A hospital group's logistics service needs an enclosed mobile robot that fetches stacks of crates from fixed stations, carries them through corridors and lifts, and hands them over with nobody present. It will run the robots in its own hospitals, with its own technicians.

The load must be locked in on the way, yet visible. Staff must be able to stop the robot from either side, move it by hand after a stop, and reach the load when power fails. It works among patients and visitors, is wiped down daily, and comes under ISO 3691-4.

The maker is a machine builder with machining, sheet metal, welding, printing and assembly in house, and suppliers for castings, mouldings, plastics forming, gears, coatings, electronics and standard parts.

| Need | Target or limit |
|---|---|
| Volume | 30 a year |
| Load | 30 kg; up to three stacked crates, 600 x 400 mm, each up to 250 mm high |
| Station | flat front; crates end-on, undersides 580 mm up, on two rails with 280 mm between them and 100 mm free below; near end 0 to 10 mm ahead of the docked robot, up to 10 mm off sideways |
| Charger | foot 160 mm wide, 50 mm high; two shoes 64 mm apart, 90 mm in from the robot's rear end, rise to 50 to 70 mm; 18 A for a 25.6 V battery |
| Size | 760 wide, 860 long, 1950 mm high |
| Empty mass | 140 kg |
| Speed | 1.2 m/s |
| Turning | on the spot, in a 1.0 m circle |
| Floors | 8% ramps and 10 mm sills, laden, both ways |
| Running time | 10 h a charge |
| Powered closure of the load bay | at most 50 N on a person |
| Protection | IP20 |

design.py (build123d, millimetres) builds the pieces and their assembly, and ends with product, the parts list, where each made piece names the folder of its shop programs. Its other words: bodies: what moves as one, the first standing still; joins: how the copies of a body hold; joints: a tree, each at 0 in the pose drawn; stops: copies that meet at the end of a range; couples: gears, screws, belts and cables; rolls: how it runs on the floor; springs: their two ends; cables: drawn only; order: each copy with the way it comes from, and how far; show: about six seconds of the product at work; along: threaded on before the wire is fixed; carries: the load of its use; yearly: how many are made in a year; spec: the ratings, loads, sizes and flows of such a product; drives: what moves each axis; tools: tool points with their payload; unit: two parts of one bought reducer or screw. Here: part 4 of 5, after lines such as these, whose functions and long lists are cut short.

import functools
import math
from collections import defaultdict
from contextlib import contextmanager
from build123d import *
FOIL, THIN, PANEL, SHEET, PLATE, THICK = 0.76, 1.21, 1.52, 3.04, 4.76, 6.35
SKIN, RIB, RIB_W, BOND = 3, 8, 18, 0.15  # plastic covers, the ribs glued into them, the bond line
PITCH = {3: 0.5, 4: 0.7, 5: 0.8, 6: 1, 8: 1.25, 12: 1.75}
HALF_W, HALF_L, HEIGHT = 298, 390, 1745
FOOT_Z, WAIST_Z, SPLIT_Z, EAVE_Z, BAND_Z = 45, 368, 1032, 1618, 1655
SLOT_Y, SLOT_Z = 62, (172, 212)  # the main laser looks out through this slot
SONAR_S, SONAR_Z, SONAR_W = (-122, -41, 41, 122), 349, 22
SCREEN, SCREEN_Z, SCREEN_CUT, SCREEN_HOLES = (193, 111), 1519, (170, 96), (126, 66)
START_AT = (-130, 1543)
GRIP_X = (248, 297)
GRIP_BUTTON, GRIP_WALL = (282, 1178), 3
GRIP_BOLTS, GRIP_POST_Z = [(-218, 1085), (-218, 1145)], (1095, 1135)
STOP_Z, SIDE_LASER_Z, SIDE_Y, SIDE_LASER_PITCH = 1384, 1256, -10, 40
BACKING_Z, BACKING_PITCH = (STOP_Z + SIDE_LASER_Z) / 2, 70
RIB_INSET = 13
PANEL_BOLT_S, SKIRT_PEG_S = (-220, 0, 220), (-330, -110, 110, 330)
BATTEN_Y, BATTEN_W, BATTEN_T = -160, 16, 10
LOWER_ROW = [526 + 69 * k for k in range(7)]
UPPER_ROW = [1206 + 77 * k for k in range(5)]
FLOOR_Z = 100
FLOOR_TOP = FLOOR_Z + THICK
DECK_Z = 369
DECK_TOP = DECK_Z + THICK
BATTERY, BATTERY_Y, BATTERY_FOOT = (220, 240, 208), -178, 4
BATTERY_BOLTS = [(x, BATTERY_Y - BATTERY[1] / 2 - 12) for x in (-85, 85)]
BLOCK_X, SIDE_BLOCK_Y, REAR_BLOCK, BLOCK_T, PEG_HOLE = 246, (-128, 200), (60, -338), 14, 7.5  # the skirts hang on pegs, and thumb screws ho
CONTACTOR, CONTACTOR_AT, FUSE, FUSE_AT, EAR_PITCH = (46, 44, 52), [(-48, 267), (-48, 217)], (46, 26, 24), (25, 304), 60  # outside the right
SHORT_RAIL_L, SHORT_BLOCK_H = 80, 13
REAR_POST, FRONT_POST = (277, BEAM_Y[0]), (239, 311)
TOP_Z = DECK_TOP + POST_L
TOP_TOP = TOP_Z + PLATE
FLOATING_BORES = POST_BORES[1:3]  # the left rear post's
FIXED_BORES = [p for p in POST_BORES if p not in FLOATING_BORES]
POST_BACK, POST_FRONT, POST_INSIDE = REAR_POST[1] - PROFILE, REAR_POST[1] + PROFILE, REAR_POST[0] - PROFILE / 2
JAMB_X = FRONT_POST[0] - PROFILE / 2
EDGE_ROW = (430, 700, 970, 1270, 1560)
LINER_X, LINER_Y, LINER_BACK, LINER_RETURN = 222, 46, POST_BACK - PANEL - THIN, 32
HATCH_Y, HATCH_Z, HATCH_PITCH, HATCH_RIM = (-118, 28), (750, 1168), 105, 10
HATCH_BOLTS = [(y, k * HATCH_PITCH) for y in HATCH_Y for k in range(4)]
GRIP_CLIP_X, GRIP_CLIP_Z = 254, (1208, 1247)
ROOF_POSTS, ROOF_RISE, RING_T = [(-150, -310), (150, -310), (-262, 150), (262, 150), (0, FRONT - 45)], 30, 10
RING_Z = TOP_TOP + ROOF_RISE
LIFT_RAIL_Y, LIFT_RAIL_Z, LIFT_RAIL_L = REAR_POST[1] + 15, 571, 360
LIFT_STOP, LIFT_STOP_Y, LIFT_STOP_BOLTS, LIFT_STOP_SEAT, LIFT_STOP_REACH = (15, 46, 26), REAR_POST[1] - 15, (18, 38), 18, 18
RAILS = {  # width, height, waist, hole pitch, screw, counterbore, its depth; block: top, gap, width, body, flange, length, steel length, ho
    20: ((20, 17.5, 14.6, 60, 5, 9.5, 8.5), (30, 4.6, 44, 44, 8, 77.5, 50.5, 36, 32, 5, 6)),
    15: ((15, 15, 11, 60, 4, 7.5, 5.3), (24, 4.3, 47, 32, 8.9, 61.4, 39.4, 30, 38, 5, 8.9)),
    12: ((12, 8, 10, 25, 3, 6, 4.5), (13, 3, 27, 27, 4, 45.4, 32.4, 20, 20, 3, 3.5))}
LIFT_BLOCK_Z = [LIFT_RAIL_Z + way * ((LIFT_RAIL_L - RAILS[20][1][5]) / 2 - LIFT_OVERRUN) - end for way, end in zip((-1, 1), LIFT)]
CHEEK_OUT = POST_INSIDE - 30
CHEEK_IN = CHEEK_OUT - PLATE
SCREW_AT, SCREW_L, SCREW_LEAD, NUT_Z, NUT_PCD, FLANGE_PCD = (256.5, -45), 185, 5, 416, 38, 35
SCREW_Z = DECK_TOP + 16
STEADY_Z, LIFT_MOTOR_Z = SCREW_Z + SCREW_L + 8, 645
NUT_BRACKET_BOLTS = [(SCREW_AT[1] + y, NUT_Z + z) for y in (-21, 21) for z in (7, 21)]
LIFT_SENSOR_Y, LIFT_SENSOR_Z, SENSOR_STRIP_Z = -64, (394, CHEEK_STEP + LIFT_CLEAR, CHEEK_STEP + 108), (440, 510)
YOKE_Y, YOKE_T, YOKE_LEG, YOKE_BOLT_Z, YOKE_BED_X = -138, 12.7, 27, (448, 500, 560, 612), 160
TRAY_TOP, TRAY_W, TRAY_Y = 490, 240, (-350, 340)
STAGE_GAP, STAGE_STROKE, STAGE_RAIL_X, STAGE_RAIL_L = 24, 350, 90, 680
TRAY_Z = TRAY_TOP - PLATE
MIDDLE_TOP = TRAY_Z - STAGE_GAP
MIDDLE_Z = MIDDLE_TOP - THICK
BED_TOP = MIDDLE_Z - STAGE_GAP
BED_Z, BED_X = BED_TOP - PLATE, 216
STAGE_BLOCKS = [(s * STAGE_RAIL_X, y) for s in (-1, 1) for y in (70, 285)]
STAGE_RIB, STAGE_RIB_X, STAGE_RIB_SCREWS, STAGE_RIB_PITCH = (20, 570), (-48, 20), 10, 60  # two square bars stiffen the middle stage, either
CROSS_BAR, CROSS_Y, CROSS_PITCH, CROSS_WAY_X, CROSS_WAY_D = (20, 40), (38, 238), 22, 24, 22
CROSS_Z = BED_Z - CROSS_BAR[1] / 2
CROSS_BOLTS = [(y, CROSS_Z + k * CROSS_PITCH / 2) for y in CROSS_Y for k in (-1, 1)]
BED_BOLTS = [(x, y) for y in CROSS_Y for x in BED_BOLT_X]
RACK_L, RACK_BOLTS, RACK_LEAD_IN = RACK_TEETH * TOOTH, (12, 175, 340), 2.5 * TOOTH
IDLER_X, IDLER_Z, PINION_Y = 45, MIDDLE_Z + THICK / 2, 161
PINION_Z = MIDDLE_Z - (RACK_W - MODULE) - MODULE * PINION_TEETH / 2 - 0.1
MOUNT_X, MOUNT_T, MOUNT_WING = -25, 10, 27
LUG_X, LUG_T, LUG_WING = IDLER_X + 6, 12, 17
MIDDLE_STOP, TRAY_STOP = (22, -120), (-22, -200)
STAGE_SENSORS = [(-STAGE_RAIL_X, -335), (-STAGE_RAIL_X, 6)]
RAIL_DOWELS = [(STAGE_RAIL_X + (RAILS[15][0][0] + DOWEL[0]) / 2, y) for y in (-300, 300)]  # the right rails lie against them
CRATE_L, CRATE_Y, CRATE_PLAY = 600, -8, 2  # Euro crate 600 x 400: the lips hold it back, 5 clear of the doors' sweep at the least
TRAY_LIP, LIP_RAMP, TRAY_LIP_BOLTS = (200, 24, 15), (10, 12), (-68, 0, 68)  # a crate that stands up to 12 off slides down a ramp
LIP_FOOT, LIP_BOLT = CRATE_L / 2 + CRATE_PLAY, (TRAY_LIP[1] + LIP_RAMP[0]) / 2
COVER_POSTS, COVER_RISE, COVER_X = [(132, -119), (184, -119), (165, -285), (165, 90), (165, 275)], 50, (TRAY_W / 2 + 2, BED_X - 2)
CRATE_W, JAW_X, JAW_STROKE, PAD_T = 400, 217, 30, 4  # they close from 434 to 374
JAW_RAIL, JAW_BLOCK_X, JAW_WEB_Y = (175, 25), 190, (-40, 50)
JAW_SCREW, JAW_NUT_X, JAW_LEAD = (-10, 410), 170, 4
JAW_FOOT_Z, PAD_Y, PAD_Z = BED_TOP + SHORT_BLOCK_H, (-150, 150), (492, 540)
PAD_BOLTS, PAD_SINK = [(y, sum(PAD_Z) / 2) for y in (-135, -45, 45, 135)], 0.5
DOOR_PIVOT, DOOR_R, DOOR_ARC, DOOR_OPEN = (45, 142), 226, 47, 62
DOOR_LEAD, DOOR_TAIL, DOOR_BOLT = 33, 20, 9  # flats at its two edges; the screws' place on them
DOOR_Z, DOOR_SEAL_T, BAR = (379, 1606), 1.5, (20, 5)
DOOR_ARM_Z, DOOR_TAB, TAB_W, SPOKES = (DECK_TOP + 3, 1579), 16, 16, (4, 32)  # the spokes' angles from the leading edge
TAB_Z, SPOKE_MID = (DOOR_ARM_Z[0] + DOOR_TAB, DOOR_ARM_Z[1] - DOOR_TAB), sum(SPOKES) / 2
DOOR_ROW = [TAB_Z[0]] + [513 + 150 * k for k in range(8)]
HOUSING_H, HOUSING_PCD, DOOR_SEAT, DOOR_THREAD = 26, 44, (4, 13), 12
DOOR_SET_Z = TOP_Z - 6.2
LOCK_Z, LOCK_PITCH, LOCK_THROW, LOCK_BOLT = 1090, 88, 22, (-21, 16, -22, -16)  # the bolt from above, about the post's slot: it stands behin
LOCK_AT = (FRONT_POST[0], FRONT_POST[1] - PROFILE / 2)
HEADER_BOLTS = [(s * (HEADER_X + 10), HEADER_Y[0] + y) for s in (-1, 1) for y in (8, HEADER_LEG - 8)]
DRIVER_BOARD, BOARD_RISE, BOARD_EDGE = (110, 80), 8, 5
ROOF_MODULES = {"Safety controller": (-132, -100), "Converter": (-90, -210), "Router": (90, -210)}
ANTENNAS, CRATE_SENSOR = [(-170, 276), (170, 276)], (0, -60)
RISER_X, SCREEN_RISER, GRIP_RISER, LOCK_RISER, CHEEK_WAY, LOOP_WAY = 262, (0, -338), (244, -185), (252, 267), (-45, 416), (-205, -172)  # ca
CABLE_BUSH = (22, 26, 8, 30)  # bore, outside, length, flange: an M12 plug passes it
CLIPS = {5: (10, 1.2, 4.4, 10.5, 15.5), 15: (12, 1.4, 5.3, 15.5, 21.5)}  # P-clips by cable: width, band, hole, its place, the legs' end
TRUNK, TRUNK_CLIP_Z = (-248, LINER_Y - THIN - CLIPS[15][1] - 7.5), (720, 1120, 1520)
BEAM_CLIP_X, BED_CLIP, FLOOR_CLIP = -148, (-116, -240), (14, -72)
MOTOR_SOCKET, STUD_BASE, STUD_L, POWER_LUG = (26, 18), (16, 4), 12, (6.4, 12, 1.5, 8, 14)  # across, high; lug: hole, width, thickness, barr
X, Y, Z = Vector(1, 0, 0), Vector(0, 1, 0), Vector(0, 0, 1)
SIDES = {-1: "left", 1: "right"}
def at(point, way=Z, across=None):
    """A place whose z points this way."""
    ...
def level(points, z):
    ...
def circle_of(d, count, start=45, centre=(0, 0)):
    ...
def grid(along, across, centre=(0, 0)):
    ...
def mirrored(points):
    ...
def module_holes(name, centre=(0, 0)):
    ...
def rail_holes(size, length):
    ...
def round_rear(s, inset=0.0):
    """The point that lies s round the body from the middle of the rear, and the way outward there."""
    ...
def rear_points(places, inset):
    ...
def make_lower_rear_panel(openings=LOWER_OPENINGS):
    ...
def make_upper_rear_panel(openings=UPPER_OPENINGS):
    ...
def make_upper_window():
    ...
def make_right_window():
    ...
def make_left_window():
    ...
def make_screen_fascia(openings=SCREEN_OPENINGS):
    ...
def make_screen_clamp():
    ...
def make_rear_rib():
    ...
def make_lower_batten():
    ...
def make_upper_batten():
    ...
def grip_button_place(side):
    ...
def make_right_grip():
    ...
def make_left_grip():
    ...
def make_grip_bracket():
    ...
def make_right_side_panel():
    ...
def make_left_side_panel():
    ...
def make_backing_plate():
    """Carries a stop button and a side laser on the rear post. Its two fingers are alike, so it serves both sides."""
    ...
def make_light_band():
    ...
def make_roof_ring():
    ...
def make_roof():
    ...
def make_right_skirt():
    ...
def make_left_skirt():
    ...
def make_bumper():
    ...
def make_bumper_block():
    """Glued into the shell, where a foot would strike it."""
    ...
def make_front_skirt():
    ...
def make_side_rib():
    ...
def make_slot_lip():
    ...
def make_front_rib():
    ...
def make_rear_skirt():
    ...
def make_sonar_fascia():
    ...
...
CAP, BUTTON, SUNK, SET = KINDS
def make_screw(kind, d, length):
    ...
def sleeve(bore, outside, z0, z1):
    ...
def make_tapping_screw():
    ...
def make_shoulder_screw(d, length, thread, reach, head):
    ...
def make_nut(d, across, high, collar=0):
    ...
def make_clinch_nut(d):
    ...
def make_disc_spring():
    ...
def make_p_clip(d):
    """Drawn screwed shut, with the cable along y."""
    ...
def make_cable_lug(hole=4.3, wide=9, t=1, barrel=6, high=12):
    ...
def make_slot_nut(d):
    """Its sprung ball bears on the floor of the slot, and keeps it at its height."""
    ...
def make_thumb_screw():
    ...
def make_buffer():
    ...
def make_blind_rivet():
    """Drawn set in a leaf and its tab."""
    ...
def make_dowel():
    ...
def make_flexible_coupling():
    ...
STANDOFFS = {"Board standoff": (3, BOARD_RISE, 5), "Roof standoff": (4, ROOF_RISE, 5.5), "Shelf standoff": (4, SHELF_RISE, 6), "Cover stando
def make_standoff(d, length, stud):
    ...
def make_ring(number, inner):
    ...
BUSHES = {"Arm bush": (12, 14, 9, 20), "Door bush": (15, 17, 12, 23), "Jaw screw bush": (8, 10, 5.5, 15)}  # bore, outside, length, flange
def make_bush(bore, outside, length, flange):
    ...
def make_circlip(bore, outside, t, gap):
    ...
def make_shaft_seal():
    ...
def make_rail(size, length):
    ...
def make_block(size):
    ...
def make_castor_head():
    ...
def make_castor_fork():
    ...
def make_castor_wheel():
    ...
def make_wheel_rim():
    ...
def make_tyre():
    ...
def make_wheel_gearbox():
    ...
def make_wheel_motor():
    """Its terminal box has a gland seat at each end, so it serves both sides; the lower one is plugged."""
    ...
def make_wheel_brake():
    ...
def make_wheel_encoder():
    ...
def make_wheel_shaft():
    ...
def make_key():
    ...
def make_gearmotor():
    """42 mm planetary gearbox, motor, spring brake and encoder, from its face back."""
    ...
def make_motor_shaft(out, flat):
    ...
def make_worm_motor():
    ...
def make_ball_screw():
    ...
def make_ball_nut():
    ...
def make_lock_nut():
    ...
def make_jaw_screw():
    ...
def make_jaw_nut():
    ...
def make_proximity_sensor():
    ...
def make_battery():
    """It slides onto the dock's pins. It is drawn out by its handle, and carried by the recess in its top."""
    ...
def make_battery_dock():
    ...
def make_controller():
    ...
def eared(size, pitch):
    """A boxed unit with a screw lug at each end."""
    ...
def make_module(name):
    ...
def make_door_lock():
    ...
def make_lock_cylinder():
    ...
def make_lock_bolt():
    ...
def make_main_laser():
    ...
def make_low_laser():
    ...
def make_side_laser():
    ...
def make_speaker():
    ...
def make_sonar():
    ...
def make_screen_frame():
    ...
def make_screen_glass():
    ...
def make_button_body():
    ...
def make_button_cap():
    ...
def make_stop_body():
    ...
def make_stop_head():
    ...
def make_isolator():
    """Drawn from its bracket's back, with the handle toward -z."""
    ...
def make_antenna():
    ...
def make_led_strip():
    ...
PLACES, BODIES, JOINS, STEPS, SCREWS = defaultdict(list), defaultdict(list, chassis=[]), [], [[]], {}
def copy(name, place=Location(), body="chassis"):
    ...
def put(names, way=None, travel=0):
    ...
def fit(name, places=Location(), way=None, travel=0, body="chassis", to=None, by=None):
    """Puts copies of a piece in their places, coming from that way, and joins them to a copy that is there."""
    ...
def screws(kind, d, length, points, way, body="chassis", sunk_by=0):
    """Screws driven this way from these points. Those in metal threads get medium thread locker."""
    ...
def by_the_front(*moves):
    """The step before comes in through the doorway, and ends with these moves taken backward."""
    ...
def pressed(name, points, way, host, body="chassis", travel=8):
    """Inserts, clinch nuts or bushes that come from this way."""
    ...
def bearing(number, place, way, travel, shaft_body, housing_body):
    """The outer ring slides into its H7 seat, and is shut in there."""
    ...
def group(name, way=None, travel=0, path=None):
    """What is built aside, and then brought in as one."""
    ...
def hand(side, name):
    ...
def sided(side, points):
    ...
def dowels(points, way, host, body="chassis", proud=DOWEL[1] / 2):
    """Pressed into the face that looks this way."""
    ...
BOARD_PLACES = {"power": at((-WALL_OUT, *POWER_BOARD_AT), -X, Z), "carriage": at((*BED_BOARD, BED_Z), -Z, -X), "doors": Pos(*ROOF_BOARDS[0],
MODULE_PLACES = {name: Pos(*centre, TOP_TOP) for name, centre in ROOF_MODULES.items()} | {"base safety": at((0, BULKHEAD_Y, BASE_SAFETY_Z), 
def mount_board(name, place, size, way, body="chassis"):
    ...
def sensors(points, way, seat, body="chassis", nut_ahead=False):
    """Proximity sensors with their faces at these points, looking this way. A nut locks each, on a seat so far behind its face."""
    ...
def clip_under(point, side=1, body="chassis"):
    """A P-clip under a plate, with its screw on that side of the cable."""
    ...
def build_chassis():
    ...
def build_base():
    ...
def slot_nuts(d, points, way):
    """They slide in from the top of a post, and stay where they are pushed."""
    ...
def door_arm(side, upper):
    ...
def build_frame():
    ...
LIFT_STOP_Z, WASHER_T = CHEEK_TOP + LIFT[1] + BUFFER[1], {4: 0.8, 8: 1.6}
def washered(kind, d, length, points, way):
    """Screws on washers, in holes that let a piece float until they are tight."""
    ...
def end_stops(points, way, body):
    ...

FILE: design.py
def dress_post(side):
    """A rear post takes its rail with two blocks, the upper stop, and the nuts for the panel and the liner."""
    inward, x = -side * X, side * POST_INSIDE
    bolts, stop_bolts = [(x, LIFT_RAIL_Y, LIFT_RAIL_Z + d) for d in rail_holes(20, LIFT_RAIL_L)], [(x, LIFT_STOP_Y, LIFT_STOP_Z + d) for d in LIFT_STOP_BOLTS]
    slot_nuts(4, [(side * REAR_POST[0], POST_BACK, z) for z in EDGE_ROW + GRIP_POST_Z], -Y)
    slot_nuts(5, bolts + stop_bolts, inward)
    fit("Lift rail", at((x, LIFT_RAIL_Y, LIFT_RAIL_Z), inward, Z), inward, 10)
    screws(CAP, 5, 16, [Vector(p) + inward * 9 for p in bolts], -inward, sunk_by=9)
    fit("Lift block", [at((x, LIFT_RAIL_Y, z), inward, Z) for z in LIFT_BLOCK_Z], Z, LIFT_RAIL_L + 5, "carriage")
    with group(f"{SIDES[side]} lift stop", inward, 5):
        fit("Lift stop", at((x, LIFT_STOP_Y, LIFT_STOP_Z), inward, Z.cross(inward)))
        fit("Lift buffer", at(Vector(x, LIFT_STOP_Y, LIFT_STOP_Z) + inward * LIFT_STOP_REACH, -Z), -Z, 10)
    screws(CAP, 5, 25, [Vector(p) + inward * LIFT_STOP_SEAT for p in stop_bolts], -inward, sunk_by=LIFT_STOP[2] - LIFT_STOP_SEAT)


def screw_axis(z, way=Z):
    return at((*SCREW_AT, z), way, Y)


def round_screw(pcd, z):
    return level(circle_of(pcd, 4, centre=SCREW_AT), z)


def build_lift():
    """The carriage is built on the right rail, with the ball screw hanging in it and standing loose on the deck."""
    fit("Lift buffer", [Pos(x, y, DECK_TOP) for x, y in BUFFERS], Z, 10)
    dress_post(1)
    with group("lift screw", Z, 25):
        screw, _ = put([copy("Ball screw", screw_axis(SCREW_Z), "lift screw"), copy("Ball nut", Pos(*SCREW_AT, NUT_Z), "carriage")])
        fit("Nut bracket", Pos(*SCREW_AT, NUT_Z), Z, 210, "carriage")
        screws(CAP, 5, 20, round_screw(NUT_PCD, NUT_Z - 10), Z, "carriage")
        with group("thrust bearing", -Z, 40):
            fit("Thrust housing", Pos(*SCREW_AT, DECK_TOP))
            for z in (8, 0):
                bearing(6001, Pos(*SCREW_AT, DECK_TOP + z), -Z, 20, "lift screw", "chassis")
        fit("Screw lock nut", Pos(*SCREW_AT, DECK_TOP), -Z, 20, "lift screw")
        with group("steady bearing", Z, 50):
            fit("Steady housing", at((*SCREW_AT, STEADY_Z), -Z))
            JOINS.append([bearing(6000, Pos(*SCREW_AT, STEADY_Z - 8), Z, 12, "lift screw", "chassis"), screw, "press"])
    with group("right cheek", -X, 10):
        pressed("Jaw screw bush", [(CHEEK_IN, *JAW_SCREW)], -X, fit("Right cheek", at((CHEEK_OUT, 0, 0), X, Y), body="carriage"), "carriage")
    screws(SUNK, 5, 10, [(CHEEK_IN, y, z) for y, z in LIFT_BLOCK_BOLTS], X, "carriage")
    screws(SUNK, 5, 12, [(CHEEK_IN, y, z) for y, z in NUT_BRACKET_BOLTS], X, "carriage")
    fit("Yoke", at((0, YOKE_Y + YOKE_T, 0), -Y, X), -Y, 40, "carriage")
    screws(SUNK, 6, 16, [(CHEEK_IN, y, z) for y, z in YOKE_BOLTS], X, "carriage")
    coupling = 1 - CHEEK_IN
    with group("jaw screw", path=[[-8, 0, 0], [0, 0, 250]]):
        put([copy("Jaw screw", at((0, *JAW_SCREW), X, Z), "jaw screw"), *(copy(hand(side, "jaw nut"), Pos(side * JAW_NUT_X, *JAW_SCREW), f"{SIDES[side]} jaw") for side in SIDES)])
        fit("Coupling", at((coupling, *JAW_SCREW), X, Z), -X, 25, "jaw screw")
        screws(SET, 4, 6, [(coupling + COUPLING_SET[1], JAW_SCREW[0], JAW_SCREW[1] + 9)], -Z, "jaw screw")
    pressed("Cable bush", [(-CHEEK_IN, *CHEEK_WAY)], X, fit("Left cheek", at((-CHEEK_OUT, 0, 0), X, Y), Z, 260, "carriage"), "carriage")
    screws(SUNK, 6, 16, [(-CHEEK_IN, y, z) for y, z in YOKE_BOLTS], -X, "carriage")
    put([copy("Jaw motor", at((-CHEEK_OUT, *JAW_SCREW), X, -Z), "carriage"), copy("Jaw motor shaft", at((-CHEEK_OUT, *JAW_SCREW), X, Z), "jaw screw")], -X, 20)
    screws(BUTTON, 4, 10, [(-CHEEK_IN, y, z) for y, z in JAW_MOTOR_BOLTS], -X, "carriage")
    screws(SET, 4, 6, [(coupling + COUPLING_SET[0], JAW_SCREW[0], JAW_SCREW[1] + 9)], -Z, "jaw screw")


def set_lift():
    """The left post is drawn to the carriage, and only then screwed down. Each end of the ball screw is fixed with the nut run up to it."""
    with group("left post", -X, 60):
        fit("Rear post", Pos(-REAR_POST[0], REAR_POST[1], DECK_TOP))
        dress_post(-1)
        slot_nuts(4, [(-REAR_POST[0], POST_FRONT, z) for z in SENSOR_STRIP_Z], Y)
        fit("Sensor strip", way=Y, travel=10)
        screws(BUTTON, 4, 10, [(-REAR_POST[0], POST_FRONT + SHEET, z) for z in SENSOR_STRIP_Z], -Y)
        sensors([(-CHEEK_OUT - 1.5, LIFT_SENSOR_Y, z) for z in LIFT_SENSOR_Z], X, POST_INSIDE - 2 - CHEEK_OUT - 1.5, nut_ahead=True)
    screws(SUNK, 5, 10, [(-CHEEK_IN, y, z) for y, z in LIFT_BLOCK_BOLTS], -X, "carriage")
    washered(CAP, 8, 25, level(FLOATING_BORES, DECK_Z), Z)
    washered(CAP, 4, 16, round_screw(NUT_PCD, DECK_Z), Z)
    brackets, coupling = (STEADY_Z + SHEET, LIFT_MOTOR_Z), LIFT_MOTOR_Z - 45
    slot_nuts(5, [(REAR_POST[0], POST_FRONT, z + d) for z in brackets for d in POST_BRACKET_Z], Y)
    fit("Screw bracket", Pos(*SCREW_AT, brackets[0]), Z, 85)
    screws(BUTTON, 5, 10, [(REAR_POST[0], POST_FRONT + SHEET, brackets[0] + d) for d in POST_BRACKET_Z], -Y)
    washered(CAP, 4, 12, round_screw(FLANGE_PCD, brackets[0]), -Z)
    fit("Flexible coupling", screw_axis(coupling), Z, 20, "lift screw")
    with group("lift motor", Z, 25):
        fit("Screw bracket", Pos(*SCREW_AT, LIFT_MOTOR_Z))
        put([copy("Lift motor", screw_axis(LIFT_MOTOR_Z, -Z)), copy("Lift motor shaft", screw_axis(LIFT_MOTOR_Z, -Z), "lift screw")], Z, 35)
        washered(CAP, 4, 10, round_screw(FLANGE_PCD, LIFT_MOTOR_Z - SHEET), Z)
    screws(BUTTON, 5, 10, [(REAR_POST[0], POST_FRONT + SHEET, LIFT_MOTOR_Z + d) for d in POST_BRACKET_Z], -Y)
    screws(SET, 4, 6, [(SCREW_AT[0], SCREW_AT[1] + 9, coupling + z) for z in COUPLING_SET], -Y, "lift screw")


def hang_rails(plate, z, body):
    """The right rail lies against two dowels, and the left one takes its line from the blocks."""
    dowels(level(RAIL_DOWELS, z), -Z, plate, body, 3.5)
    fit("Stage rail", [at((side * STAGE_RAIL_X, 0, z), -Z, Y) for side in SIDES], -Z, 10, body)
    screws(CAP, 4, 14, level(STAGE_RAIL_BOLTS, z - 9.7), Z, body)


def run_on_blocks(z, body):
    fit("Stage block", [at((x, y, z), -Z, Y) for x, y in STAGE_BLOCKS], Y, 310, body)

def build_telescope():
    with group("telescope", Z, 400):
        hang_rails(fit("Tray", Pos(0, 0, TRAY_Z), body="tray"), TRAY_Z, "tray")
        fit("Rack", at((IDLER_X, RACK_LEAD_IN, TRAY_Z), -Z, -Y), -Z, 10, "tray")
        screws(SUNK, 4, 10, level(TRAY_RACK_BOLTS, TRAY_TOP), -Z, "tray")
        fit("Tray lip", [Location((0, CRATE_Y + way * LIP_FOOT, TRAY_TOP), (0, 0, 90 - 90 * way)) for way in (-1, 1)], Z, 10, "tray")
        screws(SUNK, 4, 20, level(LIP_BOLTS, TRAY_TOP + TRAY_LIP[2]), -Z, "tray")
        end_stops([(*TRAY_STOP, TRAY_Z)], -Z, "tray")
        run_on_blocks(TRAY_Z, "middle stage")
        with group("middle stage", -Z, 30):
            hang_rails(fit("Middle stage", Pos(0, 0, MIDDLE_Z), body="middle stage"), MIDDLE_Z, "middle stage")
            fit("Rack", at((0, PINION_Y + RACK_LEAD_IN, MIDDLE_Z), -Z, -Y), -Z, 10, "middle stage")
            screws(BUTTON, 4, 12, level(DRIVE_RACK_BOLTS, MIDDLE_TOP), -Z, "middle stage")
            end_stops([(*MIDDLE_STOP, MIDDLE_Z)], -Z, "middle stage")
            end_stops(level(stops_round(TRAY_STOP), MIDDLE_TOP), Z, "middle stage")
            fit("Stage rib", [Pos(x, 0, MIDDLE_TOP) for x in STAGE_RIB_X], Z, 10, "middle stage")
            screws(BUTTON, 6, 16, level(STAGE_RIB_BOLTS, MIDDLE_Z), Z, "middle stage")
            with group("idler", Z, 25):
                fit("Idler lug", at((LUG_X, 0, IDLER_Z), X, Y), body="middle stage")
                fit("Idler", at((LUG_X - 11.9, 0, IDLER_Z), X, Z), -X, 10, "idler")
                fit("Idler pin", at((LUG_X - 12, 0, IDLER_Z), -X), -X, 25, "middle stage")
            screws(BUTTON, 4, 10, level(LUG_BOLTS, MIDDLE_TOP + 5), -Z, "middle stage")
        screws(BUTTON, 5, 12, level(STAGE_BLOCK_BOLTS, MIDDLE_Z), Z, "middle stage")
        run_on_blocks(MIDDLE_Z, "carriage")
        with group("bed", -Z, 30):
            fit("Bed plate", Pos(0, 0, BED_Z), body="carriage")
            fit("Cross bar", [Pos(0, y, CROSS_Z) for y in CROSS_Y], -Z, 10, "carriage")
            screws(BUTTON, 5, 12, level(BED_BOLTS, BED_TOP), -Z, "carriage")
            fit("Rack", at((IDLER_X, -RACK_LEAD_IN, BED_TOP), Z, Y), Z, 10, "carriage")
            screws(BUTTON, 4, 10, level(FIXED_RACK_BOLTS, BED_Z), Z, "carriage")
            end_stops(level(stops_round(MIDDLE_STOP), BED_TOP), Z, "carriage")
            with group("telescope motor", -Z, 50):
                fit("Motor mount", at((MOUNT_X, PINION_Y, PINION_Z), X, Y), body="carriage")
                place = at((MOUNT_X, PINION_Y, PINION_Z), X, Z)
                put([copy("Telescope motor", place, "carriage"), copy("Telescope motor shaft", place, "pinion")], -X, 35)
                screws(CAP, 4, 12, [(MOUNT_X + MOUNT_T - 4.5, y, z) for y, z in circle_of(FLANGE_PCD, 4, centre=(PINION_Y, PINION_Z))], -X, "carriage")
                fit("Drive pinion", at((6, PINION_Y, PINION_Z), -X, Z), X, 25, "pinion")
                screws(SET, 4, 8, [(-10, PINION_Y, PINION_Z + 11)], -Z, "pinion")
            screws(BUTTON, 4, 12, level(MOUNT_BOLTS, BED_TOP), -Z, "carriage")
            fit("Short rail", [Pos(x, y, BED_TOP) for x, y in mirrored([JAW_RAIL])], Z, 10, "carriage")
            screws(CAP, 3, 8, level(JAW_RAIL_BOLTS, BED_TOP + 3.5), -Z, "carriage")
            for side in SIDES:
                fit("Short block", Pos(side * JAW_BLOCK_X, JAW_RAIL[1], BED_TOP), side * X, 55, f"{SIDES[side]} jaw")
            mount_board("Driver board", BOARD_PLACES["carriage"], DRIVER_BOARD, -Z, "carriage")
            sensors(level(STAGE_SENSORS, MIDDLE_Z - 16.5), Z, MIDDLE_Z - 16.5 - BED_Z, "carriage")
            clip_under((*BED_CLIP, BED_Z), body="carriage")
        screws(BUTTON, 5, 12, level(STAGE_BLOCK_BOLTS, BED_Z), Z, "carriage")
    screws(BUTTON, 5, 12, level(YOKE_BED_BOLTS, BED_TOP), -Z, "carriage")
    for side in SIDES:
        body, foot, cover = f"{SIDES[side]} jaw", JAW_FOOT_Z + PLATE, BED_TOP + COVER_RISE
        screws(BUTTON, 6, 16, [(side * CHEEK_OUT, y, z) for y, z in CROSS_BOLTS], -side * X, "carriage")
        fit("Jaw link", Pos(side * JAW_NUT_X, JAW_SCREW[0], LINK_Z), Z, 25, body)
        fit(hand(side, "jaw"), way=Z, travel=20, body=body)
        fit("Washer M3", [Pos(side * x, y, foot) for x, y in JAW_BLOCK_BOLTS], Z, 5, body)
        screws(CAP, 3, 8, sided(side, level(JAW_BLOCK_BOLTS, foot + 0.5)), -Z, body)
        screws(CAP, 4, 30, sided(side, level(JAW_NUT_BOLTS, foot)), -Z, body)
        fit("Jaw pad", at((side * (JAW_X + PAD_T), sum(PAD_Y) / 2, sum(PAD_Z) / 2), -side * X, Y), -side * X, 10, body)
        screws(SUNK, 3, 8, [(side * (JAW_X + PAD_SINK), y, z) for y, z in PAD_BOLTS], side * X, body)
        fit("Cover standoff", [Pos(side * x, y, BED_TOP) for x, y in COVER_POSTS], Z, 10, "carriage")
        fit("Bed cover", laid(side, cover, THIN), Z, 70, "carriage")
        screws(BUTTON, 4, 6, sided(side, level(COVER_POSTS, cover + THIN)), -Z, "carriage")


def laid(side, z, t):
    """A flat piece that serves both sides: the left one is turned over."""
    return Pos(0, 0, z) if side > 0 else Location((0, 0, z + t), (0, 180, 0))


def build_skirts():
    fit("Battery", Pos(0, BATTERY_Y, FLOOR_TOP), -Y, 340)
    screws(CAP, 6, 16, level(BATTERY_BOLTS, FLOOR_TOP + BATTERY_FOOT), -Z)
    under, drop = DECK_Z - RIB, [0, 0, -5]  # a skirt drops off its pegs, and comes away
    with group("rear skirt", path=[drop, [0, -260, 0]]):
        skirt = fit("Rear skirt")
        fascia = fit("Sonar fascia", way=Y, travel=30, to=skirt, by="glue")
        for s in SONAR_S:
            on, out = round_rear(s, 3)
            fit("Sonar", at(on + Z * SONAR_Z, out, Z), out, 25)
            fit("Panel nut M16", at(on - out * 4.3 + Z * SONAR_Z, -out, Z.cross(out)), -out, 18)
        fit("Rear rib", Pos(0, 0, under), Z, 15, to=skirt, by="glue")
        fit("Rear block", [Pos(side * REAR_BLOCK[0], 0) for side in SIDES], Y, 20, to=skirt, by="glue")
    for side in SIDES:
        with group(f"{SIDES[side]} skirt", path=[drop, [side * 70, 0, 0]]):
            skirt = fit(hand(side, "skirt"))
            fit("Side rib", laid(side, under, RIB), Z, 15, to=skirt, by="glue")
            fit("Slot lip", laid(side, SLOT_Z[0] - RIB, RIB), -side * X, 40, to=skirt, by="glue")
            fit("Side block", [Location((0, y, 0), (0, 0, 90 - 90 * side)) for y in SIDE_BLOCK_Y], -side * X, 20, to=skirt, by="glue")
    fit("Thumb screw", [at(p, -Z) for p in level(mirrored([REAR_BLOCK, *((BLOCK_X, y) for y in SIDE_BLOCK_Y)]), FLOOR_Z - BLOCK_T)], -Z, 23)


def build_sides():
    hatch_bolts = [(y, z + rise) for z in HATCH_Z for y, rise in HATCH_BOLTS]
    for side in SIDES:
        out, x, inside = side * X, side * HALF_W, side * (HALF_W - PANEL - SHEET)
        backing = [(side * REAR_POST[0], POST_FRONT, BACKING_Z + k * BACKING_PITCH / 2) for k in (-1, 1)]
        slot_nuts(4, backing, Y)
        with group(f"{SIDES[side]} side", Z, 1270):
            fit(hand(side, "side panel"))
            fit("Backing plate", Location((0, 0, BACKING_Z), (0, 90 - 90 * side, 0)), -out, 10)
            fit("Stop collar", at((x, SIDE_Y, STOP_Z), out), out, 5)
            put([copy(f"Stop {part}", at((x + side * 1.5, SIDE_Y, STOP_Z), out)) for part in ("button body", "button head")], out, 40)
            fit("Panel nut M22", at((inside, SIDE_Y, STOP_Z), -out), -out, 36)
            fit("Side laser", at((x, SIDE_Y, SIDE_LASER_Z), out, side * Y), out, 10)
            screws(BUTTON, 4, 10, [(inside, SIDE_Y + k * SIDE_LASER_PITCH / 2, SIDE_LASER_Z) for k in (-1, 1)], out)
        screws(BUTTON, 4, 10, [Vector(p) + Y * SHEET for p in backing], -Y)
        screws(BUTTON, 4, 8, [(side * (JAMB_X - PANEL), FRONT_POST[1], z) for z in EDGE_ROW], out)
        with group(f"{SIDES[side]} liner", Z, 1250):
            liner = fit(hand(side, "liner"))
            pressed("Clinch nut M4", [(side * LINER_BOLT[0], LINER_BOLT[1], TOP_Z - THIN)], -Z, liner)
            pressed("Clinch nut M4", [(side * (LINER_X + THIN), y, z) for y, z in hatch_bolts], out, liner)
            pressed("Clinch nut M4", [(side * GRIP_CLIP_X, LINER_BACK + THIN, z) for z in GRIP_CLIP_Z], Y, liner)
            fit("Cable clip", [at((side * (GRIP_CLIP_X - CLIPS[5][3]), LINER_BACK, z), -Y, out) for z in GRIP_CLIP_Z], -Y, 10)
            screws(CAP, 4, 6, [(side * GRIP_CLIP_X, LINER_BACK - 2 * CLIPS[5][1], z) for z in GRIP_CLIP_Z], Y)
            if side < 0:
                fit("Trunk clip", [at((TRUNK[0], LINER_Y - THIN, z), -Y, X) for z in TRUNK_CLIP_Z], -Y, 10)
                screws(BUTTON, 5, 12, [(-TRUNK_CLIP_X, LINER_Y, z) for z in TRUNK_CLIP_Z], -Y)
                fit("Lock nut M5", [at((-TRUNK_CLIP_X, LINER_Y - THIN - 2 * CLIPS[15][1], z), -Y) for z in TRUNK_CLIP_Z], -Y, 12)
        screws(BUTTON, 4, 10, [(side * REAR_POST[0], LINER_BACK, z) for z in EDGE_ROW], Y)
        fit("Grip bracket", Location((0, 0, sum(GRIP_POST_Z) / 2), (0, 90 - 90 * side, 0)), -Y, 10)
        screws(BUTTON, 4, 14, [(side * REAR_POST[0], LINER_BACK - PLATE, z) for z in GRIP_POST_Z], Y)
        fit("Hatch", [at((side * LINER_X, sum(HATCH_Y) / 2, z), -out, -side * Y) for z in HATCH_Z], -out, 10)
        screws(BUTTON, 4, 6, [(side * (LINER_X - THIN), y, z) for y, z in hatch_bolts], out)
        lock = Location((side * LOCK_AT[0], LOCK_AT[1], LOCK_Z), (0, 90 - 90 * side, 0))
        ears_at = [lock.position + Z * k * LOCK_PITCH / 2 for k in (-1, 1)]
        slot_nuts(4, [tuple(p) for p in ears_at], -Y)
        put([copy("Door lock", lock), copy("Lock cylinder", lock), copy("Lock bolt", lock, f"{SIDES[side]} bolt")], -Y, 10)
        screws(BUTTON, 4, 10, [p - Y * 3 for p in ears_at], Y)
        by_the_front(-Y * 15, -out * 60)


def build_top():
    with group("top", Z, 50):
        top = fit("Top plate", Pos(0, 0, TOP_Z))
        pressed("Cable bush", level(ROOF_WAYS, TOP_TOP), Z, top)
        for side in SIDES:
            body, pivot = f"{SIDES[side]} door", (side * DOOR_PIVOT[0], DOOR_PIVOT[1])
            put([copy("Door motor", at((*pivot, TOP_TOP), -Z, -Y)), copy("Door motor shaft", at((*pivot, TOP_TOP), -Z, Y), body)], Z, 20)
            screws(SUNK, 4, 12, level([p for p in WORM_BOLTS if p[0] * side > 0], TOP_Z), Z)
            with group(f"{SIDES[side]} door bearing", -Z, 20):
                housing = fit("Door housing", Pos(*pivot, TOP_Z - HOUSING_H))
                ring = bearing(6002, Pos(*pivot, TOP_Z - HOUSING_H + DOOR_SEAT[0]), Z, 25, body, "chassis")
                fit("Door circlip", Pos(*pivot, TOP_Z - HOUSING_H + DOOR_SEAT[1]), Z, 16, to=housing, by="snap")
                fit("Door spindle", at((*pivot, DOOR_ARM_Z[1]), Z, Y), Z, 45, body, ring, "press")
            screws(SET, 5, 6, [Vector(*pivot, DOOR_SET_Z) + Y * (SHAFT_FLAT + 6)], -Y, body, 18)
        screws(CAP, 4, 30, level(HOUSING_BOLTS, TOP_Z - HOUSING_H), Z)
        sensors(level(DOOR_SENSORS, DOOR_ARM_Z[1] + 1.5), -Z, TOP_TOP - DOOR_ARM_Z[1] - 1.5)
        fit("Crate sensor", at((*CRATE_SENSOR, TOP_Z), -Z), -Z, 10)
        screws(BUTTON, 4, 8, level(CRATE_SENSOR_BOLTS, TOP_Z - 3), Z)
        for name, centre in ROOF_MODULES.items():
            fit(name, MODULE_PLACES[name], Z, 10)
            screws(BUTTON, 4, 8, level(module_holes(name, centre), TOP_TOP + 3), -Z)
        for name in ("doors", "lift"):
            mount_board("Driver board", BOARD_PLACES[name], DRIVER_BOARD, Z)
        fit("Antenna", [Pos(x, y, TOP_TOP) for x, y in ANTENNAS], Z, 10)
    screws(BUTTON, 8, 25, level(FIXED_BORES, TOP_TOP), -Z)
    washered(BUTTON, 8, 25, level(FLOATING_BORES, TOP_TOP), -Z)  # with the lift at its top
    screws(BUTTON, 4, 8, level(mirrored([LINER_BOLT]), TOP_TOP), -Z)
    for side in SIDES:
        door_arm(side, upper=True)
    fit("Door header", way=-Z, travel=60)
    screws(BUTTON, 4, 6, level(HEADER_BOLTS, TOP_Z - PANEL), Z)


def panel_frame(panel, name, row, low, high):
    fit("Rear rib", Pos(0, 0, low), -Z, 20, to=panel, by="glue")
    rib = fit("Rear rib", Pos(0, 0, high - RIB), Z, 20, to=panel, by="glue")
    pressed("Insert M4", level(rear_points(PANEL_BOLT_S, RIB_INSET), high), Z, rib)
    for side in SIDES:
        fit(name, at((side * (HALF_W - SKIN - BOND - BATTEN_T), BATTEN_Y, row[0]), side * X, side * Y), -side * X, 10, to=panel, by="glue")


def push_button(name, place):
    put([copy(f"{name} body", place), copy(f"{name} cap", place)], Plane(place).z_dir, 30)


def build_covers():
    bolts, inset = rear_points(PANEL_BOLT_S, RIB_INSET), SKIN + BOND
    with group("lower rear panel", -Y, 260):
        panel = fit("Lower rear panel")
        for side in SIDES:
            fit(hand(side, "window"), way=Vector(-side, 1).normalized(), travel=40, to=panel, by="glue")
        panel_frame(panel, "Lower batten", LOWER_ROW, DECK_TOP, SPLIT_Z)
    screws(BUTTON, 4, 16, level(bolts, DECK_TOP + RIB), -Z)
    by_the_front(Z * 330)
    with group("upper rear panel", -Y, 260):
        panel = fit("Upper rear panel")
        fit("Upper window", way=Y, travel=260, to=panel, by="glue")
        with group("screen", Y, 260):
            JOINS.append([fit("Screen fascia"), panel, "glue"])
            place = at((0, inset - HALF_L, SCREEN_Z), -Y, X)
            put([copy("Screen frame", place), copy("Screen glass", place)], -Y, 25)
            fit("Screen clamp", Pos(0, inset + SKIN - HALF_L, SCREEN_Z), Y, 25)
            screws(BUTTON, 3, 6, [(x, inset + SKIN + 17 + THIN - HALF_L, z) for x, z in grid(*SCREEN_HOLES, (0, SCREEN_Z))], -Y)
            on, out = round_rear(START_AT[0], inset)
            push_button("Start button", at(on + Z * START_AT[1], out))
            fit("Panel nut M16", at(on - out * (SKIN + 0.2) + Z * START_AT[1], -out, Z), -out, 28)
        panel_frame(panel, "Upper batten", UPPER_ROW, SPLIT_Z, TOP_Z)
    screws(BUTTON, 4, 12, level(bolts, SPLIT_Z + RIB), -Z)
    by_the_front(Z * 20)
    screws(BUTTON, 4, 10, level(bolts, TOP_TOP), -Z)
    for side in SIDES:
        fit("Tapping screw", [at((side * (HALF_W - inset - BATTEN_T - THIN), BATTEN_Y, z), -side * X) for z in LOWER_ROW + UPPER_ROW], -side * X, 13)
        by_the_front(-side * X * 100)
        with group(f"{SIDES[side]} grip", side * X, 60):
            grip = fit(hand(side, "grip"))
            pressed("Insert M5", [(side * GRIP_X[0], y, z) for y, z in GRIP_BOLTS], -side * X, grip, travel=12)
            fit("Panel nut M16", grip_button_place(side) * Pos(0, 0, -GRIP_WALL - 3), -side * X, 48)
            push_button("Grip button", grip_button_place(side))
        screws(BUTTON, 5, 14, [(side * (GRIP_X[0] - PLATE), y, z) for y, z in GRIP_BOLTS], side * X)
        by_the_front(-side * X * 60)
    with group("roof", Z, 130):
        ring = fit("Roof ring", Pos(0, 0, RING_Z))
        pressed("Insert M4", level(ROOF_POSTS, RING_Z), -Z, ring)
        fit("Roof standoff", [at(p, -Z) for p in level(ROOF_POSTS, RING_Z)], -Z, 10)
        fit("LED strip", Pos(0, 0, RING_Z), -Z, 45, to=ring, by="glue")
        fit("Light band", way=-Z, travel=50, to=ring, by="glue")
        fit("Roof", way=Z, travel=15, to=ring, by="glue")
    for x, y in ROOF_POSTS:
        screws(BUTTON, 4, 10, [(x, y, TOP_Z)], Z)
        by_the_front(Z * -120, *[X * -x] * bool(x))


def build_doors():
    for side in SIDES:
        body, slide_in = f"{SIDES[side]} door", -Vector(on_tail(25, 0))
        outward = lambda angle: Y.rotate(Axis.Z, -side * angle)
        with group(body, path=[[0, 2, 0], [side * slide_in.X, slide_in.Y, 0], [0, 120, 0]]):
            fit(hand(side, "door"), Pos(side * DOOR_PIVOT[0], DOOR_PIVOT[1]), body=body)
            fit("Door seal", at((*door_spot(side, (-DOOR_BOLT, DOOR_R + DOOR_SEAL_T * (side > 0))), 0), -side * Y, side * X), Y, 10, body)
            fit("Door bar", Pos(*door_spot(side, (-DOOR_BOLT, DOOR_R + DOOR_SEAL_T))), Y, 10, body)
            fit("Door bar", Location((*door_spot(side, (DOOR_BOLT, DOOR_R), DOOR_ARC), 0), (0, 0, -side * DOOR_ARC)), Y, 10, body)
            for along, angle, length in ((-DOOR_BOLT, 0, 8), (DOOR_BOLT, DOOR_ARC, 6)):
                screws(BUTTON, 4, length, [(*door_spot(side, (along, DOOR_R - THIN), angle), z) for z in DOOR_ROW], outward(angle), body)
        for angle in SPOKES:
            fit("Door rivet", [at((*door_spot(side, (0, DOOR_R), angle), z), outward(angle)) for z in TAB_Z], outward(angle), 11, body)


for stage in (build_chassis, build_base, build_frame, build_lift, set_lift, build_telescope, build_sides, build_top, build_covers, build_doors, build_skirts):
    stage()


def copies(name, piece):
    return [place * piece for place in PLACES[name]]


if __name__ == "__main__":
    assembly = Compound(children=[
        *copies("Front floor", make_front_floor()),  # Front floor
        *copies("Pivot fork", make_pivot_fork()),  # Pivot fork
        *copies("Strut", make_strut()),  # Strut
        *copies("Left swing arm", make_left_swing_arm()),  # Left swing arm
        *copies("Wheel hub", make_wheel_hub()),  # Wheel hub
        *copies("Pivot pin", make_pivot_pin()),  # Pivot pin
        *copies("Right swing arm", make_right_swing_arm()),  # Right swing arm
        *copies("Left wall", make_left_wall()),  # Left wall
        *copies("Right wall", make_right_wall()),  # Right wall
        *copies("Rear floor", make_rear_floor()),  # Rear floor
        *copies("Bulkhead", make_bulkhead()),  # Bulkhead
        *copies("Power board", make_power_board()),  # Power board
        *copies("Contact block", make_contact_block()),  # Contact block
        *copies("Charge contact", make_charge_contact()),  # Charge contact
        *copies("Bumper guide", make_bumper_guide()),  # Bumper guide
        *copies("Bumper spring", make_bumper_spring()),  # Bumper spring
        *copies("Left bumper bracket", make_left_bumper_bracket()),  # Left bumper bracket
        *copies("Right bumper bracket", make_right_bumper_bracket()),  # Right bumper bracket
        *copies("Laser shelf", make_laser_shelf()),  # Laser shelf
        *copies("Front wall", make_front_wall()),  # Front wall
        *copies("Bumper", make_bumper()),  # Bumper
        *copies("Bumper block", make_bumper_block()),  # Bumper block
        *copies("Front rib", make_front_rib()),  # Front rib
        *copies("Pivot beam", make_pivot_beam()),  # Pivot beam
        *copies("Cross beam", make_cross_beam()),  # Cross beam
        *copies("Beam sleeve", make_beam_sleeve()),  # Beam sleeve
        *copies("Deck plate", make_deck_plate()),  # Deck plate
        *copies("Deck cover", make_deck_cover()),  # Deck cover
        *copies("Isolator bracket", make_isolator_bracket()),  # Isolator bracket
        *copies("Rear post", make_rear_post()),  # Rear post
        *copies("Front post", make_front_post()),  # Front post
        *copies("Front skirt", make_front_skirt()),  # Front skirt
        *copies("Door pivot", make_door_pivot()),  # Door pivot
        *copies("Door arm", make_door_arm()),  # Door arm
        *copies("Lift stop", make_lift_stop()),  # Lift stop
        *copies("Sensor strip", make_sensor_strip()),  # Sensor strip
        *copies("Nut bracket", make_nut_bracket()),  # Nut bracket
        *copies("Thrust housing", make_thrust_housing()),  # Thrust housing
        *copies("Steady housing", make_steady_housing()),  # Steady housing
        *copies("Screw bracket", make_screw_bracket()),  # Screw bracket
        *copies("Coupling", make_coupling()),  # Coupling
        *copies("Right cheek", make_right_cheek()),  # Right cheek
        *copies("Left cheek", make_left_cheek()),  # Left cheek
        *copies("Yoke", make_yoke()),  # Yoke
        *copies("Tray", make_tray()),  # Tray
        *copies("Tray lip", make_tray_lip()),  # Tray lip
        *copies("Rack", make_rack()),  # Rack
        *copies("Stage stop", make_stage_stop()),  # Stage stop
        *copies("Middle stage", make_middle_stage()),  # Middle stage
        *copies("Stage rib", make_stage_rib()),  # Stage rib
        *copies("Idler lug", make_idler_lug()),  # Idler lug
        *copies("Idler", make_idler()),  # Idler
        *copies("Bed plate", make_bed_plate()),  # Bed plate
        *copies("Cross bar", make_cross_bar()),  # Cross bar
        *copies("Motor mount", make_motor_mount()),  # Motor mount
        *copies("Drive pinion", make_drive_pinion()),  # Drive pinion
        *copies("Driver board", make_driver_board()),  # Driver board
        *copies("Jaw link", make_jaw_link()),  # Jaw link
        *copies("Left jaw", make_left_jaw()),  # Left jaw
        *copies("Jaw pad", make_jaw_pad()),  # Jaw pad
        *copies("Right jaw", make_right_jaw()),  # Right jaw
        *copies("Bed cover", make_bed_cover()),  # Bed cover
        *copies("Left side panel", make_left_side_panel()),  # Left side panel
        *copies("Backing plate", make_backing_plate()),  # Backing plate
        *copies("Left liner", make_left_liner()),  # Left liner
        *copies("Grip bracket", make_grip_bracket()),  # Grip bracket
        *copies("Right side panel", make_right_side_panel()),  # Right side panel
        *copies("Right liner", make_right_liner()),  # Right liner
        *copies("Hatch", make_hatch()),  # Hatch
        *copies("Top plate", make_top_plate()),  # Top plate
        *copies("Door housing", make_door_housing()),  # Door housing
        *copies("Door spindle", make_door_spindle()),  # Door spindle
        *copies("Door header", make_door_header()),  # Door header
        *copies("Lower rear panel", make_lower_rear_panel()),  # Lower rear panel
        *copies("Left window", make_left_window()),  # Left window

        *copies("Right window", make_right_window()),  # Right window
        *copies("Rear rib", make_rear_rib()),  # Rear rib
        *copies("Lower batten", make_lower_batten()),  # Lower batten
        *copies("Upper rear panel", make_upper_rear_panel()),  # Upper rear panel
        *copies("Upper window", make_upper_window()),  # Upper window
        *copies("Screen fascia", make_screen_fascia()),  # Screen fascia
        *copies("Screen clamp", make_screen_clamp()),  # Screen clamp
        *copies("Upper batten", make_upper_batten()),  # Upper batten
        *copies("Left grip", make_left_grip()),  # Left grip
        *copies("Right grip", make_right_grip()),  # Right grip
        *copies("Roof ring", make_roof_ring()),  # Roof ring
        *copies("Light band", make_light_band()),  # Light band
        *copies("Roof", make_roof()),  # Roof
        *copies("Left door", make_left_door()),  # Left door
        *copies("Door seal", make_door_seal()),  # Door seal
        *copies("Door bar", make_door_bar()),  # Door bar
        *copies("Right door", make_right_door()),  # Right door
        *copies("Rear skirt", make_rear_skirt()),  # Rear skirt
        *copies("Sonar fascia", make_sonar_fascia()),  # Sonar fascia
        *copies("Rear block", make_rear_block()),  # Rear block
        *copies("Left skirt", make_left_skirt()),  # Left skirt
        *copies("Side rib", make_side_rib()),  # Side rib
        *copies("Slot lip", make_slot_lip()),  # Slot lip
        *copies("Side block", make_side_block()),  # Side block
        *copies("Right skirt", make_right_skirt()),  # Right skirt
        *copies("Cable bush", make_bush(*CABLE_BUSH)),  # Cable bush
        *copies("Dowel", make_dowel()),  # Dowel
        *copies("Arm bush", make_bush(*BUSHES["Arm bush"])),  # Arm bush
        *copies("Bearing 6005 inner", make_ring(6005, inner=True)),  # Bearing 6005 inner
        *copies("Bearing 6005 outer", make_ring(6005, inner=False)),  # Bearing 6005 outer
        *copies("Bore circlip", make_circlip(42, 49.5, 1.75, 10)),  # Bore circlip
        *copies("Shaft seal", make_shaft_seal()),  # Shaft seal
        *copies("Hub circlip", make_circlip(23.9, 31, 1.2, 3)),  # Hub circlip
        *copies("Wheel gearbox", make_wheel_gearbox()),  # Wheel gearbox
        *copies("Wheel motor", make_wheel_motor()),  # Wheel motor
        *copies("Wheel brake", make_wheel_brake()),  # Wheel brake
        *copies("Wheel encoder", make_wheel_encoder()),  # Wheel encoder
        *copies("Wheel shaft", make_wheel_shaft()),  # Wheel shaft
        *copies("Key", make_key()),  # Key
        *copies("Wheel rim", make_wheel_rim()),  # Wheel rim
        *copies("Tyre", make_tyre()),  # Tyre
        *copies("Clinch nut M6", make_clinch_nut(6)),  # Clinch nut M6
        *copies("Arm stop", make_shoulder_screw(10, 30, 8, 13, (16, 7))),  # Arm stop
        *copies("Clinch nut M5", make_clinch_nut(5)),  # Clinch nut M5
        *copies("Clinch nut M4", make_clinch_nut(4)),  # Clinch nut M4
        *copies("Board standoff", make_standoff(*STANDOFFS["Board standoff"])),  # Board standoff
        *copies("Contactor", eared(CONTACTOR, EAR_PITCH)),  # Contactor
        *copies("Main fuse", eared(FUSE, EAR_PITCH)),  # Main fuse
        *copies("Branch fuse", eared(FUSE, EAR_PITCH)),  # Branch fuse
        *copies("Battery dock", make_battery_dock()),  # Battery dock
        *copies("Controller", make_controller()),  # Controller
        *copies("Isolator", make_isolator()),  # Isolator
        *copies("Panel nut M22", make_nut(22, 27, 6)),  # Panel nut M22
        *copies("Cable lug", make_cable_lug()),  # Cable lug
        *copies("Power lug", make_cable_lug(*POWER_LUG)),  # Power lug
        *copies("Lock nut M6", make_nut(6, 10, 5.2, 1.8)),  # Lock nut M6
        *copies("Lock nut M4", make_nut(4, 7, 3.4, 1.6)),  # Lock nut M4
        *copies("Cable clip", make_p_clip(5)),  # Cable clip
        *copies("Washer M3", sleeve(3.2, 7, 0, 0.5)),  # Washer M3
        *copies("Washer M4", sleeve(4.3, 9, 0, 0.8)),  # Washer M4
        *copies("Washer M8", sleeve(8.4, 16, 0, WASHER_T[8])),  # Washer M8
        *copies("Castor head", make_castor_head()),  # Castor head
        *copies("Castor fork", make_castor_fork()),  # Castor fork
        *copies("Castor wheel", make_castor_wheel()),  # Castor wheel
        *copies("Lock nut M12", make_nut(12, 18, 10.8, 3.6)),  # Lock nut M12
        *copies("Low laser", make_low_laser()),  # Low laser
        *copies("Short rail", make_rail(12, SHORT_RAIL_L)),  # Short rail
        *copies("Short block", make_block(12)),  # Short block
        *copies("Proximity sensor", make_proximity_sensor()),  # Proximity sensor
        *copies("Sensor nut", make_nut(8, 13, 4)),  # Sensor nut
        *copies("Bumper pin", make_shoulder_screw(8, 50, 6, 9.5, (13, 5.5))),  # Bumper pin
        *copies("Thin nut M6", make_nut(6, 10, 3)),  # Thin nut M6
        *copies("Shelf standoff", make_standoff(*STANDOFFS["Shelf standoff"])),  # Shelf standoff
        *copies("Main laser", make_main_laser()),  # Main laser
        *copies("Loudspeaker", make_speaker()),  # Loudspeaker
        *copies("Tapping screw", make_tapping_screw()),  # Tapping screw
        *copies("Door bush", make_bush(*BUSHES["Door bush"])),  # Door bush
        *copies("Insert M4", sleeve(4, 5, -6, 0)),  # Insert M4
        *copies("Large washer M6", sleeve(6.4, 18, 0, 1.6)),  # Large washer M6
        *copies("Slot nut M4", make_slot_nut(4)),  # Slot nut M4
        *copies("Slot nut M5", make_slot_nut(5)),  # Slot nut M5
        *copies("Lift rail", make_rail(20, LIFT_RAIL_L)),  # Lift rail
        *copies("Lift block", make_block(20)),  # Lift block
        *copies("Lift buffer", make_buffer()),  # Lift buffer
        *copies("Ball screw", make_ball_screw()),  # Ball screw
        *copies("Ball nut", make_ball_nut()),  # Ball nut
        *copies("Bearing 6001 inner", make_ring(6001, inner=True)),  # Bearing 6001 inner
        *copies("Bearing 6001 outer", make_ring(6001, inner=False)),  # Bearing 6001 outer
        *copies("Screw lock nut", make_lock_nut()),  # Screw lock nut
        *copies("Bearing 6000 inner", make_ring(6000, inner=True)),  # Bearing 6000 inner
        *copies("Bearing 6000 outer", make_ring(6000, inner=False)),  # Bearing 6000 outer
        *copies("Flexible coupling", make_flexible_coupling()),  # Flexible coupling
        *copies("Lift motor", make_gearmotor()),  # Lift motor
        *copies("Lift motor shaft", make_motor_shaft(30, 20)),  # Lift motor shaft
        *copies("Jaw screw bush", make_bush(*BUSHES["Jaw screw bush"])),  # Jaw screw bush
        *copies("Jaw screw", make_jaw_screw()),  # Jaw screw
        *copies("Left jaw nut", make_jaw_nut()),  # Left jaw nut
        *copies("Right jaw nut", make_jaw_nut()),  # Right jaw nut
        *copies("Jaw motor", make_worm_motor()),  # Jaw motor
        *copies("Jaw motor shaft", make_motor_shaft(15, 12)),  # Jaw motor shaft
        *copies("Stage rail", make_rail(15, STAGE_RAIL_L)),  # Stage rail
        *copies("Stage block", make_block(15)),  # Stage block
        *copies("Idler pin", make_shoulder_screw(8, 12, 6, 9.5, (13, 5.5))),  # Idler pin
        *copies("Telescope motor", make_gearmotor()),  # Telescope motor
        *copies("Telescope motor shaft", make_motor_shaft(30, 20)),  # Telescope motor shaft
        *copies("Cover standoff", make_standoff(*STANDOFFS["Cover standoff"])),  # Cover standoff
        *copies("Stop collar", sleeve(22.3, 50, 0, 1.5)),  # Stop collar
        *copies("Stop button body", make_stop_body()),  # Stop button body
        *copies("Stop button head", make_stop_head()),  # Stop button head
        *copies("Side laser", make_side_laser()),  # Side laser
        *copies("Trunk clip", make_p_clip(15)),  # Trunk clip
        *copies("Lock nut M5", make_nut(5, 8, 4.7, 1.5)),  # Lock nut M5
        *copies("Door lock", make_door_lock()),  # Door lock
        *copies("Lock bolt", make_lock_bolt()),  # Lock bolt
        *copies("Lock cylinder", make_lock_cylinder()),  # Lock cylinder
        *copies("Door rivet", make_blind_rivet()),  # Door rivet
        *copies("Door motor", make_worm_motor()),  # Door motor
        *copies("Door motor shaft", make_motor_shaft(15, 12)),  # Door motor shaft
        *copies("Bearing 6002 inner", make_ring(6002, inner=True)),  # Bearing 6002 inner
        *copies("Bearing 6002 outer", make_ring(6002, inner=False)),  # Bearing 6002 outer
        *copies("Door circlip", make_circlip(28, 33.7, 1.2, 7)),  # Door circlip
        *copies("Crate sensor", eared((34, 30, 26), 48)),  # Crate sensor
        *copies("Safety controller", make_module("Safety controller")),  # Safety controller
        *copies("Converter", make_module("Converter")),  # Converter
        *copies("Router", make_module("Router")),  # Router
        *copies("Antenna", make_antenna()),  # Antenna
        *copies("Disc spring", make_disc_spring()),  # Disc spring
        *copies("Screen frame", make_screen_frame()),  # Screen frame
        *copies("Screen glass", make_screen_glass()),  # Screen glass
        *copies("Start button body", make_button_body()),  # Start button body
        *copies("Start button cap", make_button_cap()),  # Start button cap
        *copies("Panel nut M16", make_nut(16, 18, 3)),  # Panel nut M16
        *copies("Insert M5", sleeve(5, 6, -10, 0)),  # Insert M5
        *copies("Grip button body", make_button_body()),  # Grip button body
        *copies("Grip button cap", make_button_cap()),  # Grip button cap
        *copies("Roof standoff", make_standoff(*STANDOFFS["Roof standoff"])),  # Roof standoff
        *copies("LED strip", make_led_strip()),  # LED strip
        *copies("Battery", make_battery()),  # Battery
        *copies("Sonar", make_sonar()),  # Sonar
        *copies("Thumb screw", make_thumb_screw()),  # Thumb screw
        *copies("Countersunk screw M3x8", make_screw(SUNK, 3, 8)),  # Countersunk screw M3x8
        *copies("Countersunk screw M4x10", make_screw(SUNK, 4, 10)),  # Countersunk screw M4x10
        *copies("Countersunk screw M4x12", make_screw(SUNK, 4, 12)),  # Countersunk screw M4x12
        *copies("Countersunk screw M4x16", make_screw(SUNK, 4, 16)),  # Countersunk screw M4x16
        *copies("Countersunk screw M4x20", make_screw(SUNK, 4, 20)),  # Countersunk screw M4x20
        *copies("Countersunk screw M5x10", make_screw(SUNK, 5, 10)),  # Countersunk screw M5x10
        *copies("Countersunk screw M5x12", make_screw(SUNK, 5, 12)),  # Countersunk screw M5x12
        *copies("Countersunk screw M6x16", make_screw(SUNK, 6, 16)),  # Countersunk screw M6x16
        *copies("Countersunk screw M6x30", make_screw(SUNK, 6, 30)),  # Countersunk screw M6x30
        *copies("Countersunk screw M6x55", make_screw(SUNK, 6, 55)),  # Countersunk screw M6x55
        *copies("Countersunk screw M6x60", make_screw(SUNK, 6, 60)),  # Countersunk screw M6x60
        *copies("Set screw M4x6", make_screw(SET, 4, 6)),  # Set screw M4x6
        *copies("Set screw M4x8", make_screw(SET, 4, 8)),  # Set screw M4x8
        *copies("Set screw M5x6", make_screw(SET, 5, 6)),  # Set screw M5x6
        *copies("Set screw M5x8", make_screw(SET, 5, 8)),  # Set screw M5x8
        *copies("Cap screw M3x6", make_screw(CAP, 3, 6)),  # Cap screw M3x6
        *copies("Cap screw M3x8", make_screw(CAP, 3, 8)),  # Cap screw M3x8
        *copies("Cap screw M4x6", make_screw(CAP, 4, 6)),  # Cap screw M4x6
        *copies("Cap screw M4x10", make_screw(CAP, 4, 10)),  # Cap screw M4x10
        *copies("Cap screw M4x12", make_screw(CAP, 4, 12)),  # Cap screw M4x12
        *copies("Cap screw M4x14", make_screw(CAP, 4, 14)),  # Cap screw M4x14
        *copies("Cap screw M4x16", make_screw(CAP, 4, 16)),  # Cap screw M4x16
        *copies("Cap screw M4x30", make_screw(CAP, 4, 30)),  # Cap screw M4x30
        *copies("Cap screw M5x16", make_screw(CAP, 5, 16)),  # Cap screw M5x16
        *copies("Cap screw M5x20", make_screw(CAP, 5, 20)),  # Cap screw M5x20
        *copies("Cap screw M5x25", make_screw(CAP, 5, 25)),  # Cap screw M5x25
        *copies("Cap screw M5x35", make_screw(CAP, 5, 35)),  # Cap screw M5x35
        *copies("Cap screw M5x45", make_screw(CAP, 5, 45)),  # Cap screw M5x45
        *copies("Cap screw M6x16", make_screw(CAP, 6, 16)),  # Cap screw M6x16
        *copies("Cap screw M6x20", make_screw(CAP, 6, 20)),  # Cap screw M6x20
        *copies("Cap screw M8x25", make_screw(CAP, 8, 25)),  # Cap screw M8x25
        *copies("Button screw M3x6", make_screw(BUTTON, 3, 6)),  # Button screw M3x6
        *copies("Button screw M4x6", make_screw(BUTTON, 4, 6)),  # Button screw M4x6
        *copies("Button screw M4x8", make_screw(BUTTON, 4, 8)),  # Button screw M4x8
        *copies("Button screw M4x10", make_screw(BUTTON, 4, 10)),  # Button screw M4x10
        *copies("Button screw M4x12", make_screw(BUTTON, 4, 12)),  # Button screw M4x12
        *copies("Button screw M4x14", make_screw(BUTTON, 4, 14)),  # Button screw M4x14
        *copies("Button screw M4x16", make_screw(BUTTON, 4, 16)),  # Button screw M4x16
        *copies("Button screw M5x10", make_screw(BUTTON, 5, 10)),  # Button screw M5x10
        *copies("Button screw M5x12", make_screw(BUTTON, 5, 12)),  # Button screw M5x12
        *copies("Button screw M5x14", make_screw(BUTTON, 5, 14)),  # Button screw M5x14
        *copies("Button screw M6x12", make_screw(BUTTON, 6, 12)),  # Button screw M6x12
        *copies("Button screw M6x16", make_screw(BUTTON, 6, 16)),  # Button screw M6x16
        *copies("Button screw M8x25", make_screw(BUTTON, 8, 25)),  # Button screw M8x25
    ])

# ------------------------------------------------------------------ product
WHITE, WHITE_PAINT, ANODISED = "#f1f1f0 plastic", "#f1f1f0 paint", "aluminium"
MADE = {
    ("ABS", WHITE): "Lower rear panel, Upper rear panel, Screen fascia, Rear rib, Lower batten, Upper batten, Roof, Roof ring, Rear skirt, Right skirt, Left skirt, Front skirt, Bumper, Side rib, Slot lip, Front rib",
    ("PET", "clear"): "Upper window, Right window, Left window",
    ("acrylic", "#bcc4ff plastic"): "Light band",
    ("PA12", WHITE_PAINT): "Right grip, Left grip, Sonar fascia",
    ("PA12", WHITE): "Side block, Rear block, Bumper block",
    ("aluminium 5052-H32", WHITE_PAINT): "Right side panel, Left side panel, Right liner, Left liner, Right door, Left door, Laser shelf, Screen clamp, Grip bracket, Right jaw, Left jaw, Hatch, Deck cover, Bed cover, Door header",
    ("aluminium 5052-H32", ANODISED): "Right wall, Left wall, Bulkhead, Front wall, Sensor strip, Backing plate, Isolator bracket",
    ("aluminium 6061-T6", WHITE_PAINT): "Deck plate, Top plate, Bed plate, Door bar",
    ("aluminium 6061-T6", ANODISED): "Rear floor, Front floor, Right swing arm, Left swing arm, Pivot fork, Strut, Bumper guide, Yoke, Nut bracket, Thrust housing, Steady housing, Middle stage, Stage rib, Motor mount, Idler lug, Jaw link, Cross bar, Lift stop, Beam sleeve",
    ("aluminium 6061-T6", "#46484e paint"): "Tray",
    ("aluminium 6061-T6", "black paint"): "Door housing",
    ("aluminium 6063-T6", ANODISED): "Cross beam, Pivot beam, Rear post, Front post",
    ("mild steel S235", "zinc steel"): "Right cheek, Left cheek, Screw bracket, Right bumper bracket, Left bumper bracket",
    ("mild steel S235", WHITE_PAINT): "Door arm",
    ("steel C45", "blackened steel"): "Wheel hub, Rack, Drive pinion",
    ("stainless steel 303", "stainless steel"): "Pivot pin, Coupling, Door spindle, Door pivot",
    ("brass C360", "brass"): "Idler",
    ("brass C260", "nickel"): "Charge contact",
    ("acetal (POM)", "black plastic"): "Stage stop, Contact block",
    ("acetal (POM)", WHITE): "Jaw pad, Tray lip",
    ("silicone", "#d8d0e0 plastic"): "Door seal",
    ("spring steel", "blackened steel"): "Bumper spring",
    ("FR4", "green"): "Driver board, Power board"}


def thread(d, start, end, male=False, pitch=None):
    return {"male": male, "d": d, "pitch": pitch or PITCH[d], "from": list(start), "to": list(end)}


def tapped_in(points, z, depth, d):
    return [thread(d, (x, y, z), (x, y, z + depth)) for x, y in points]


def bought(name, material, finish, grams, *threads):
    return {"bought": name, "material": material, "finish": finish, "grams": grams} | ({"threads": list(threads)} if threads else {})


def block_threads(size):
    top, *_, along, across, d, deep = RAILS[size][1]
    return tapped_in(grid(along, across), top, -deep, d)


WHEEL_MOTOR = "brushless planetary gear motor 24 V 200 W, 20:1, 12 N m, 150 rpm, with spring brake, Hall sensors and encoder"
LIFT_MOTOR = "planetary gear motor 42 mm, 24 V 50 W, 420 rpm, 0.8 N m, with encoder, and spring brake on a lead of its own"
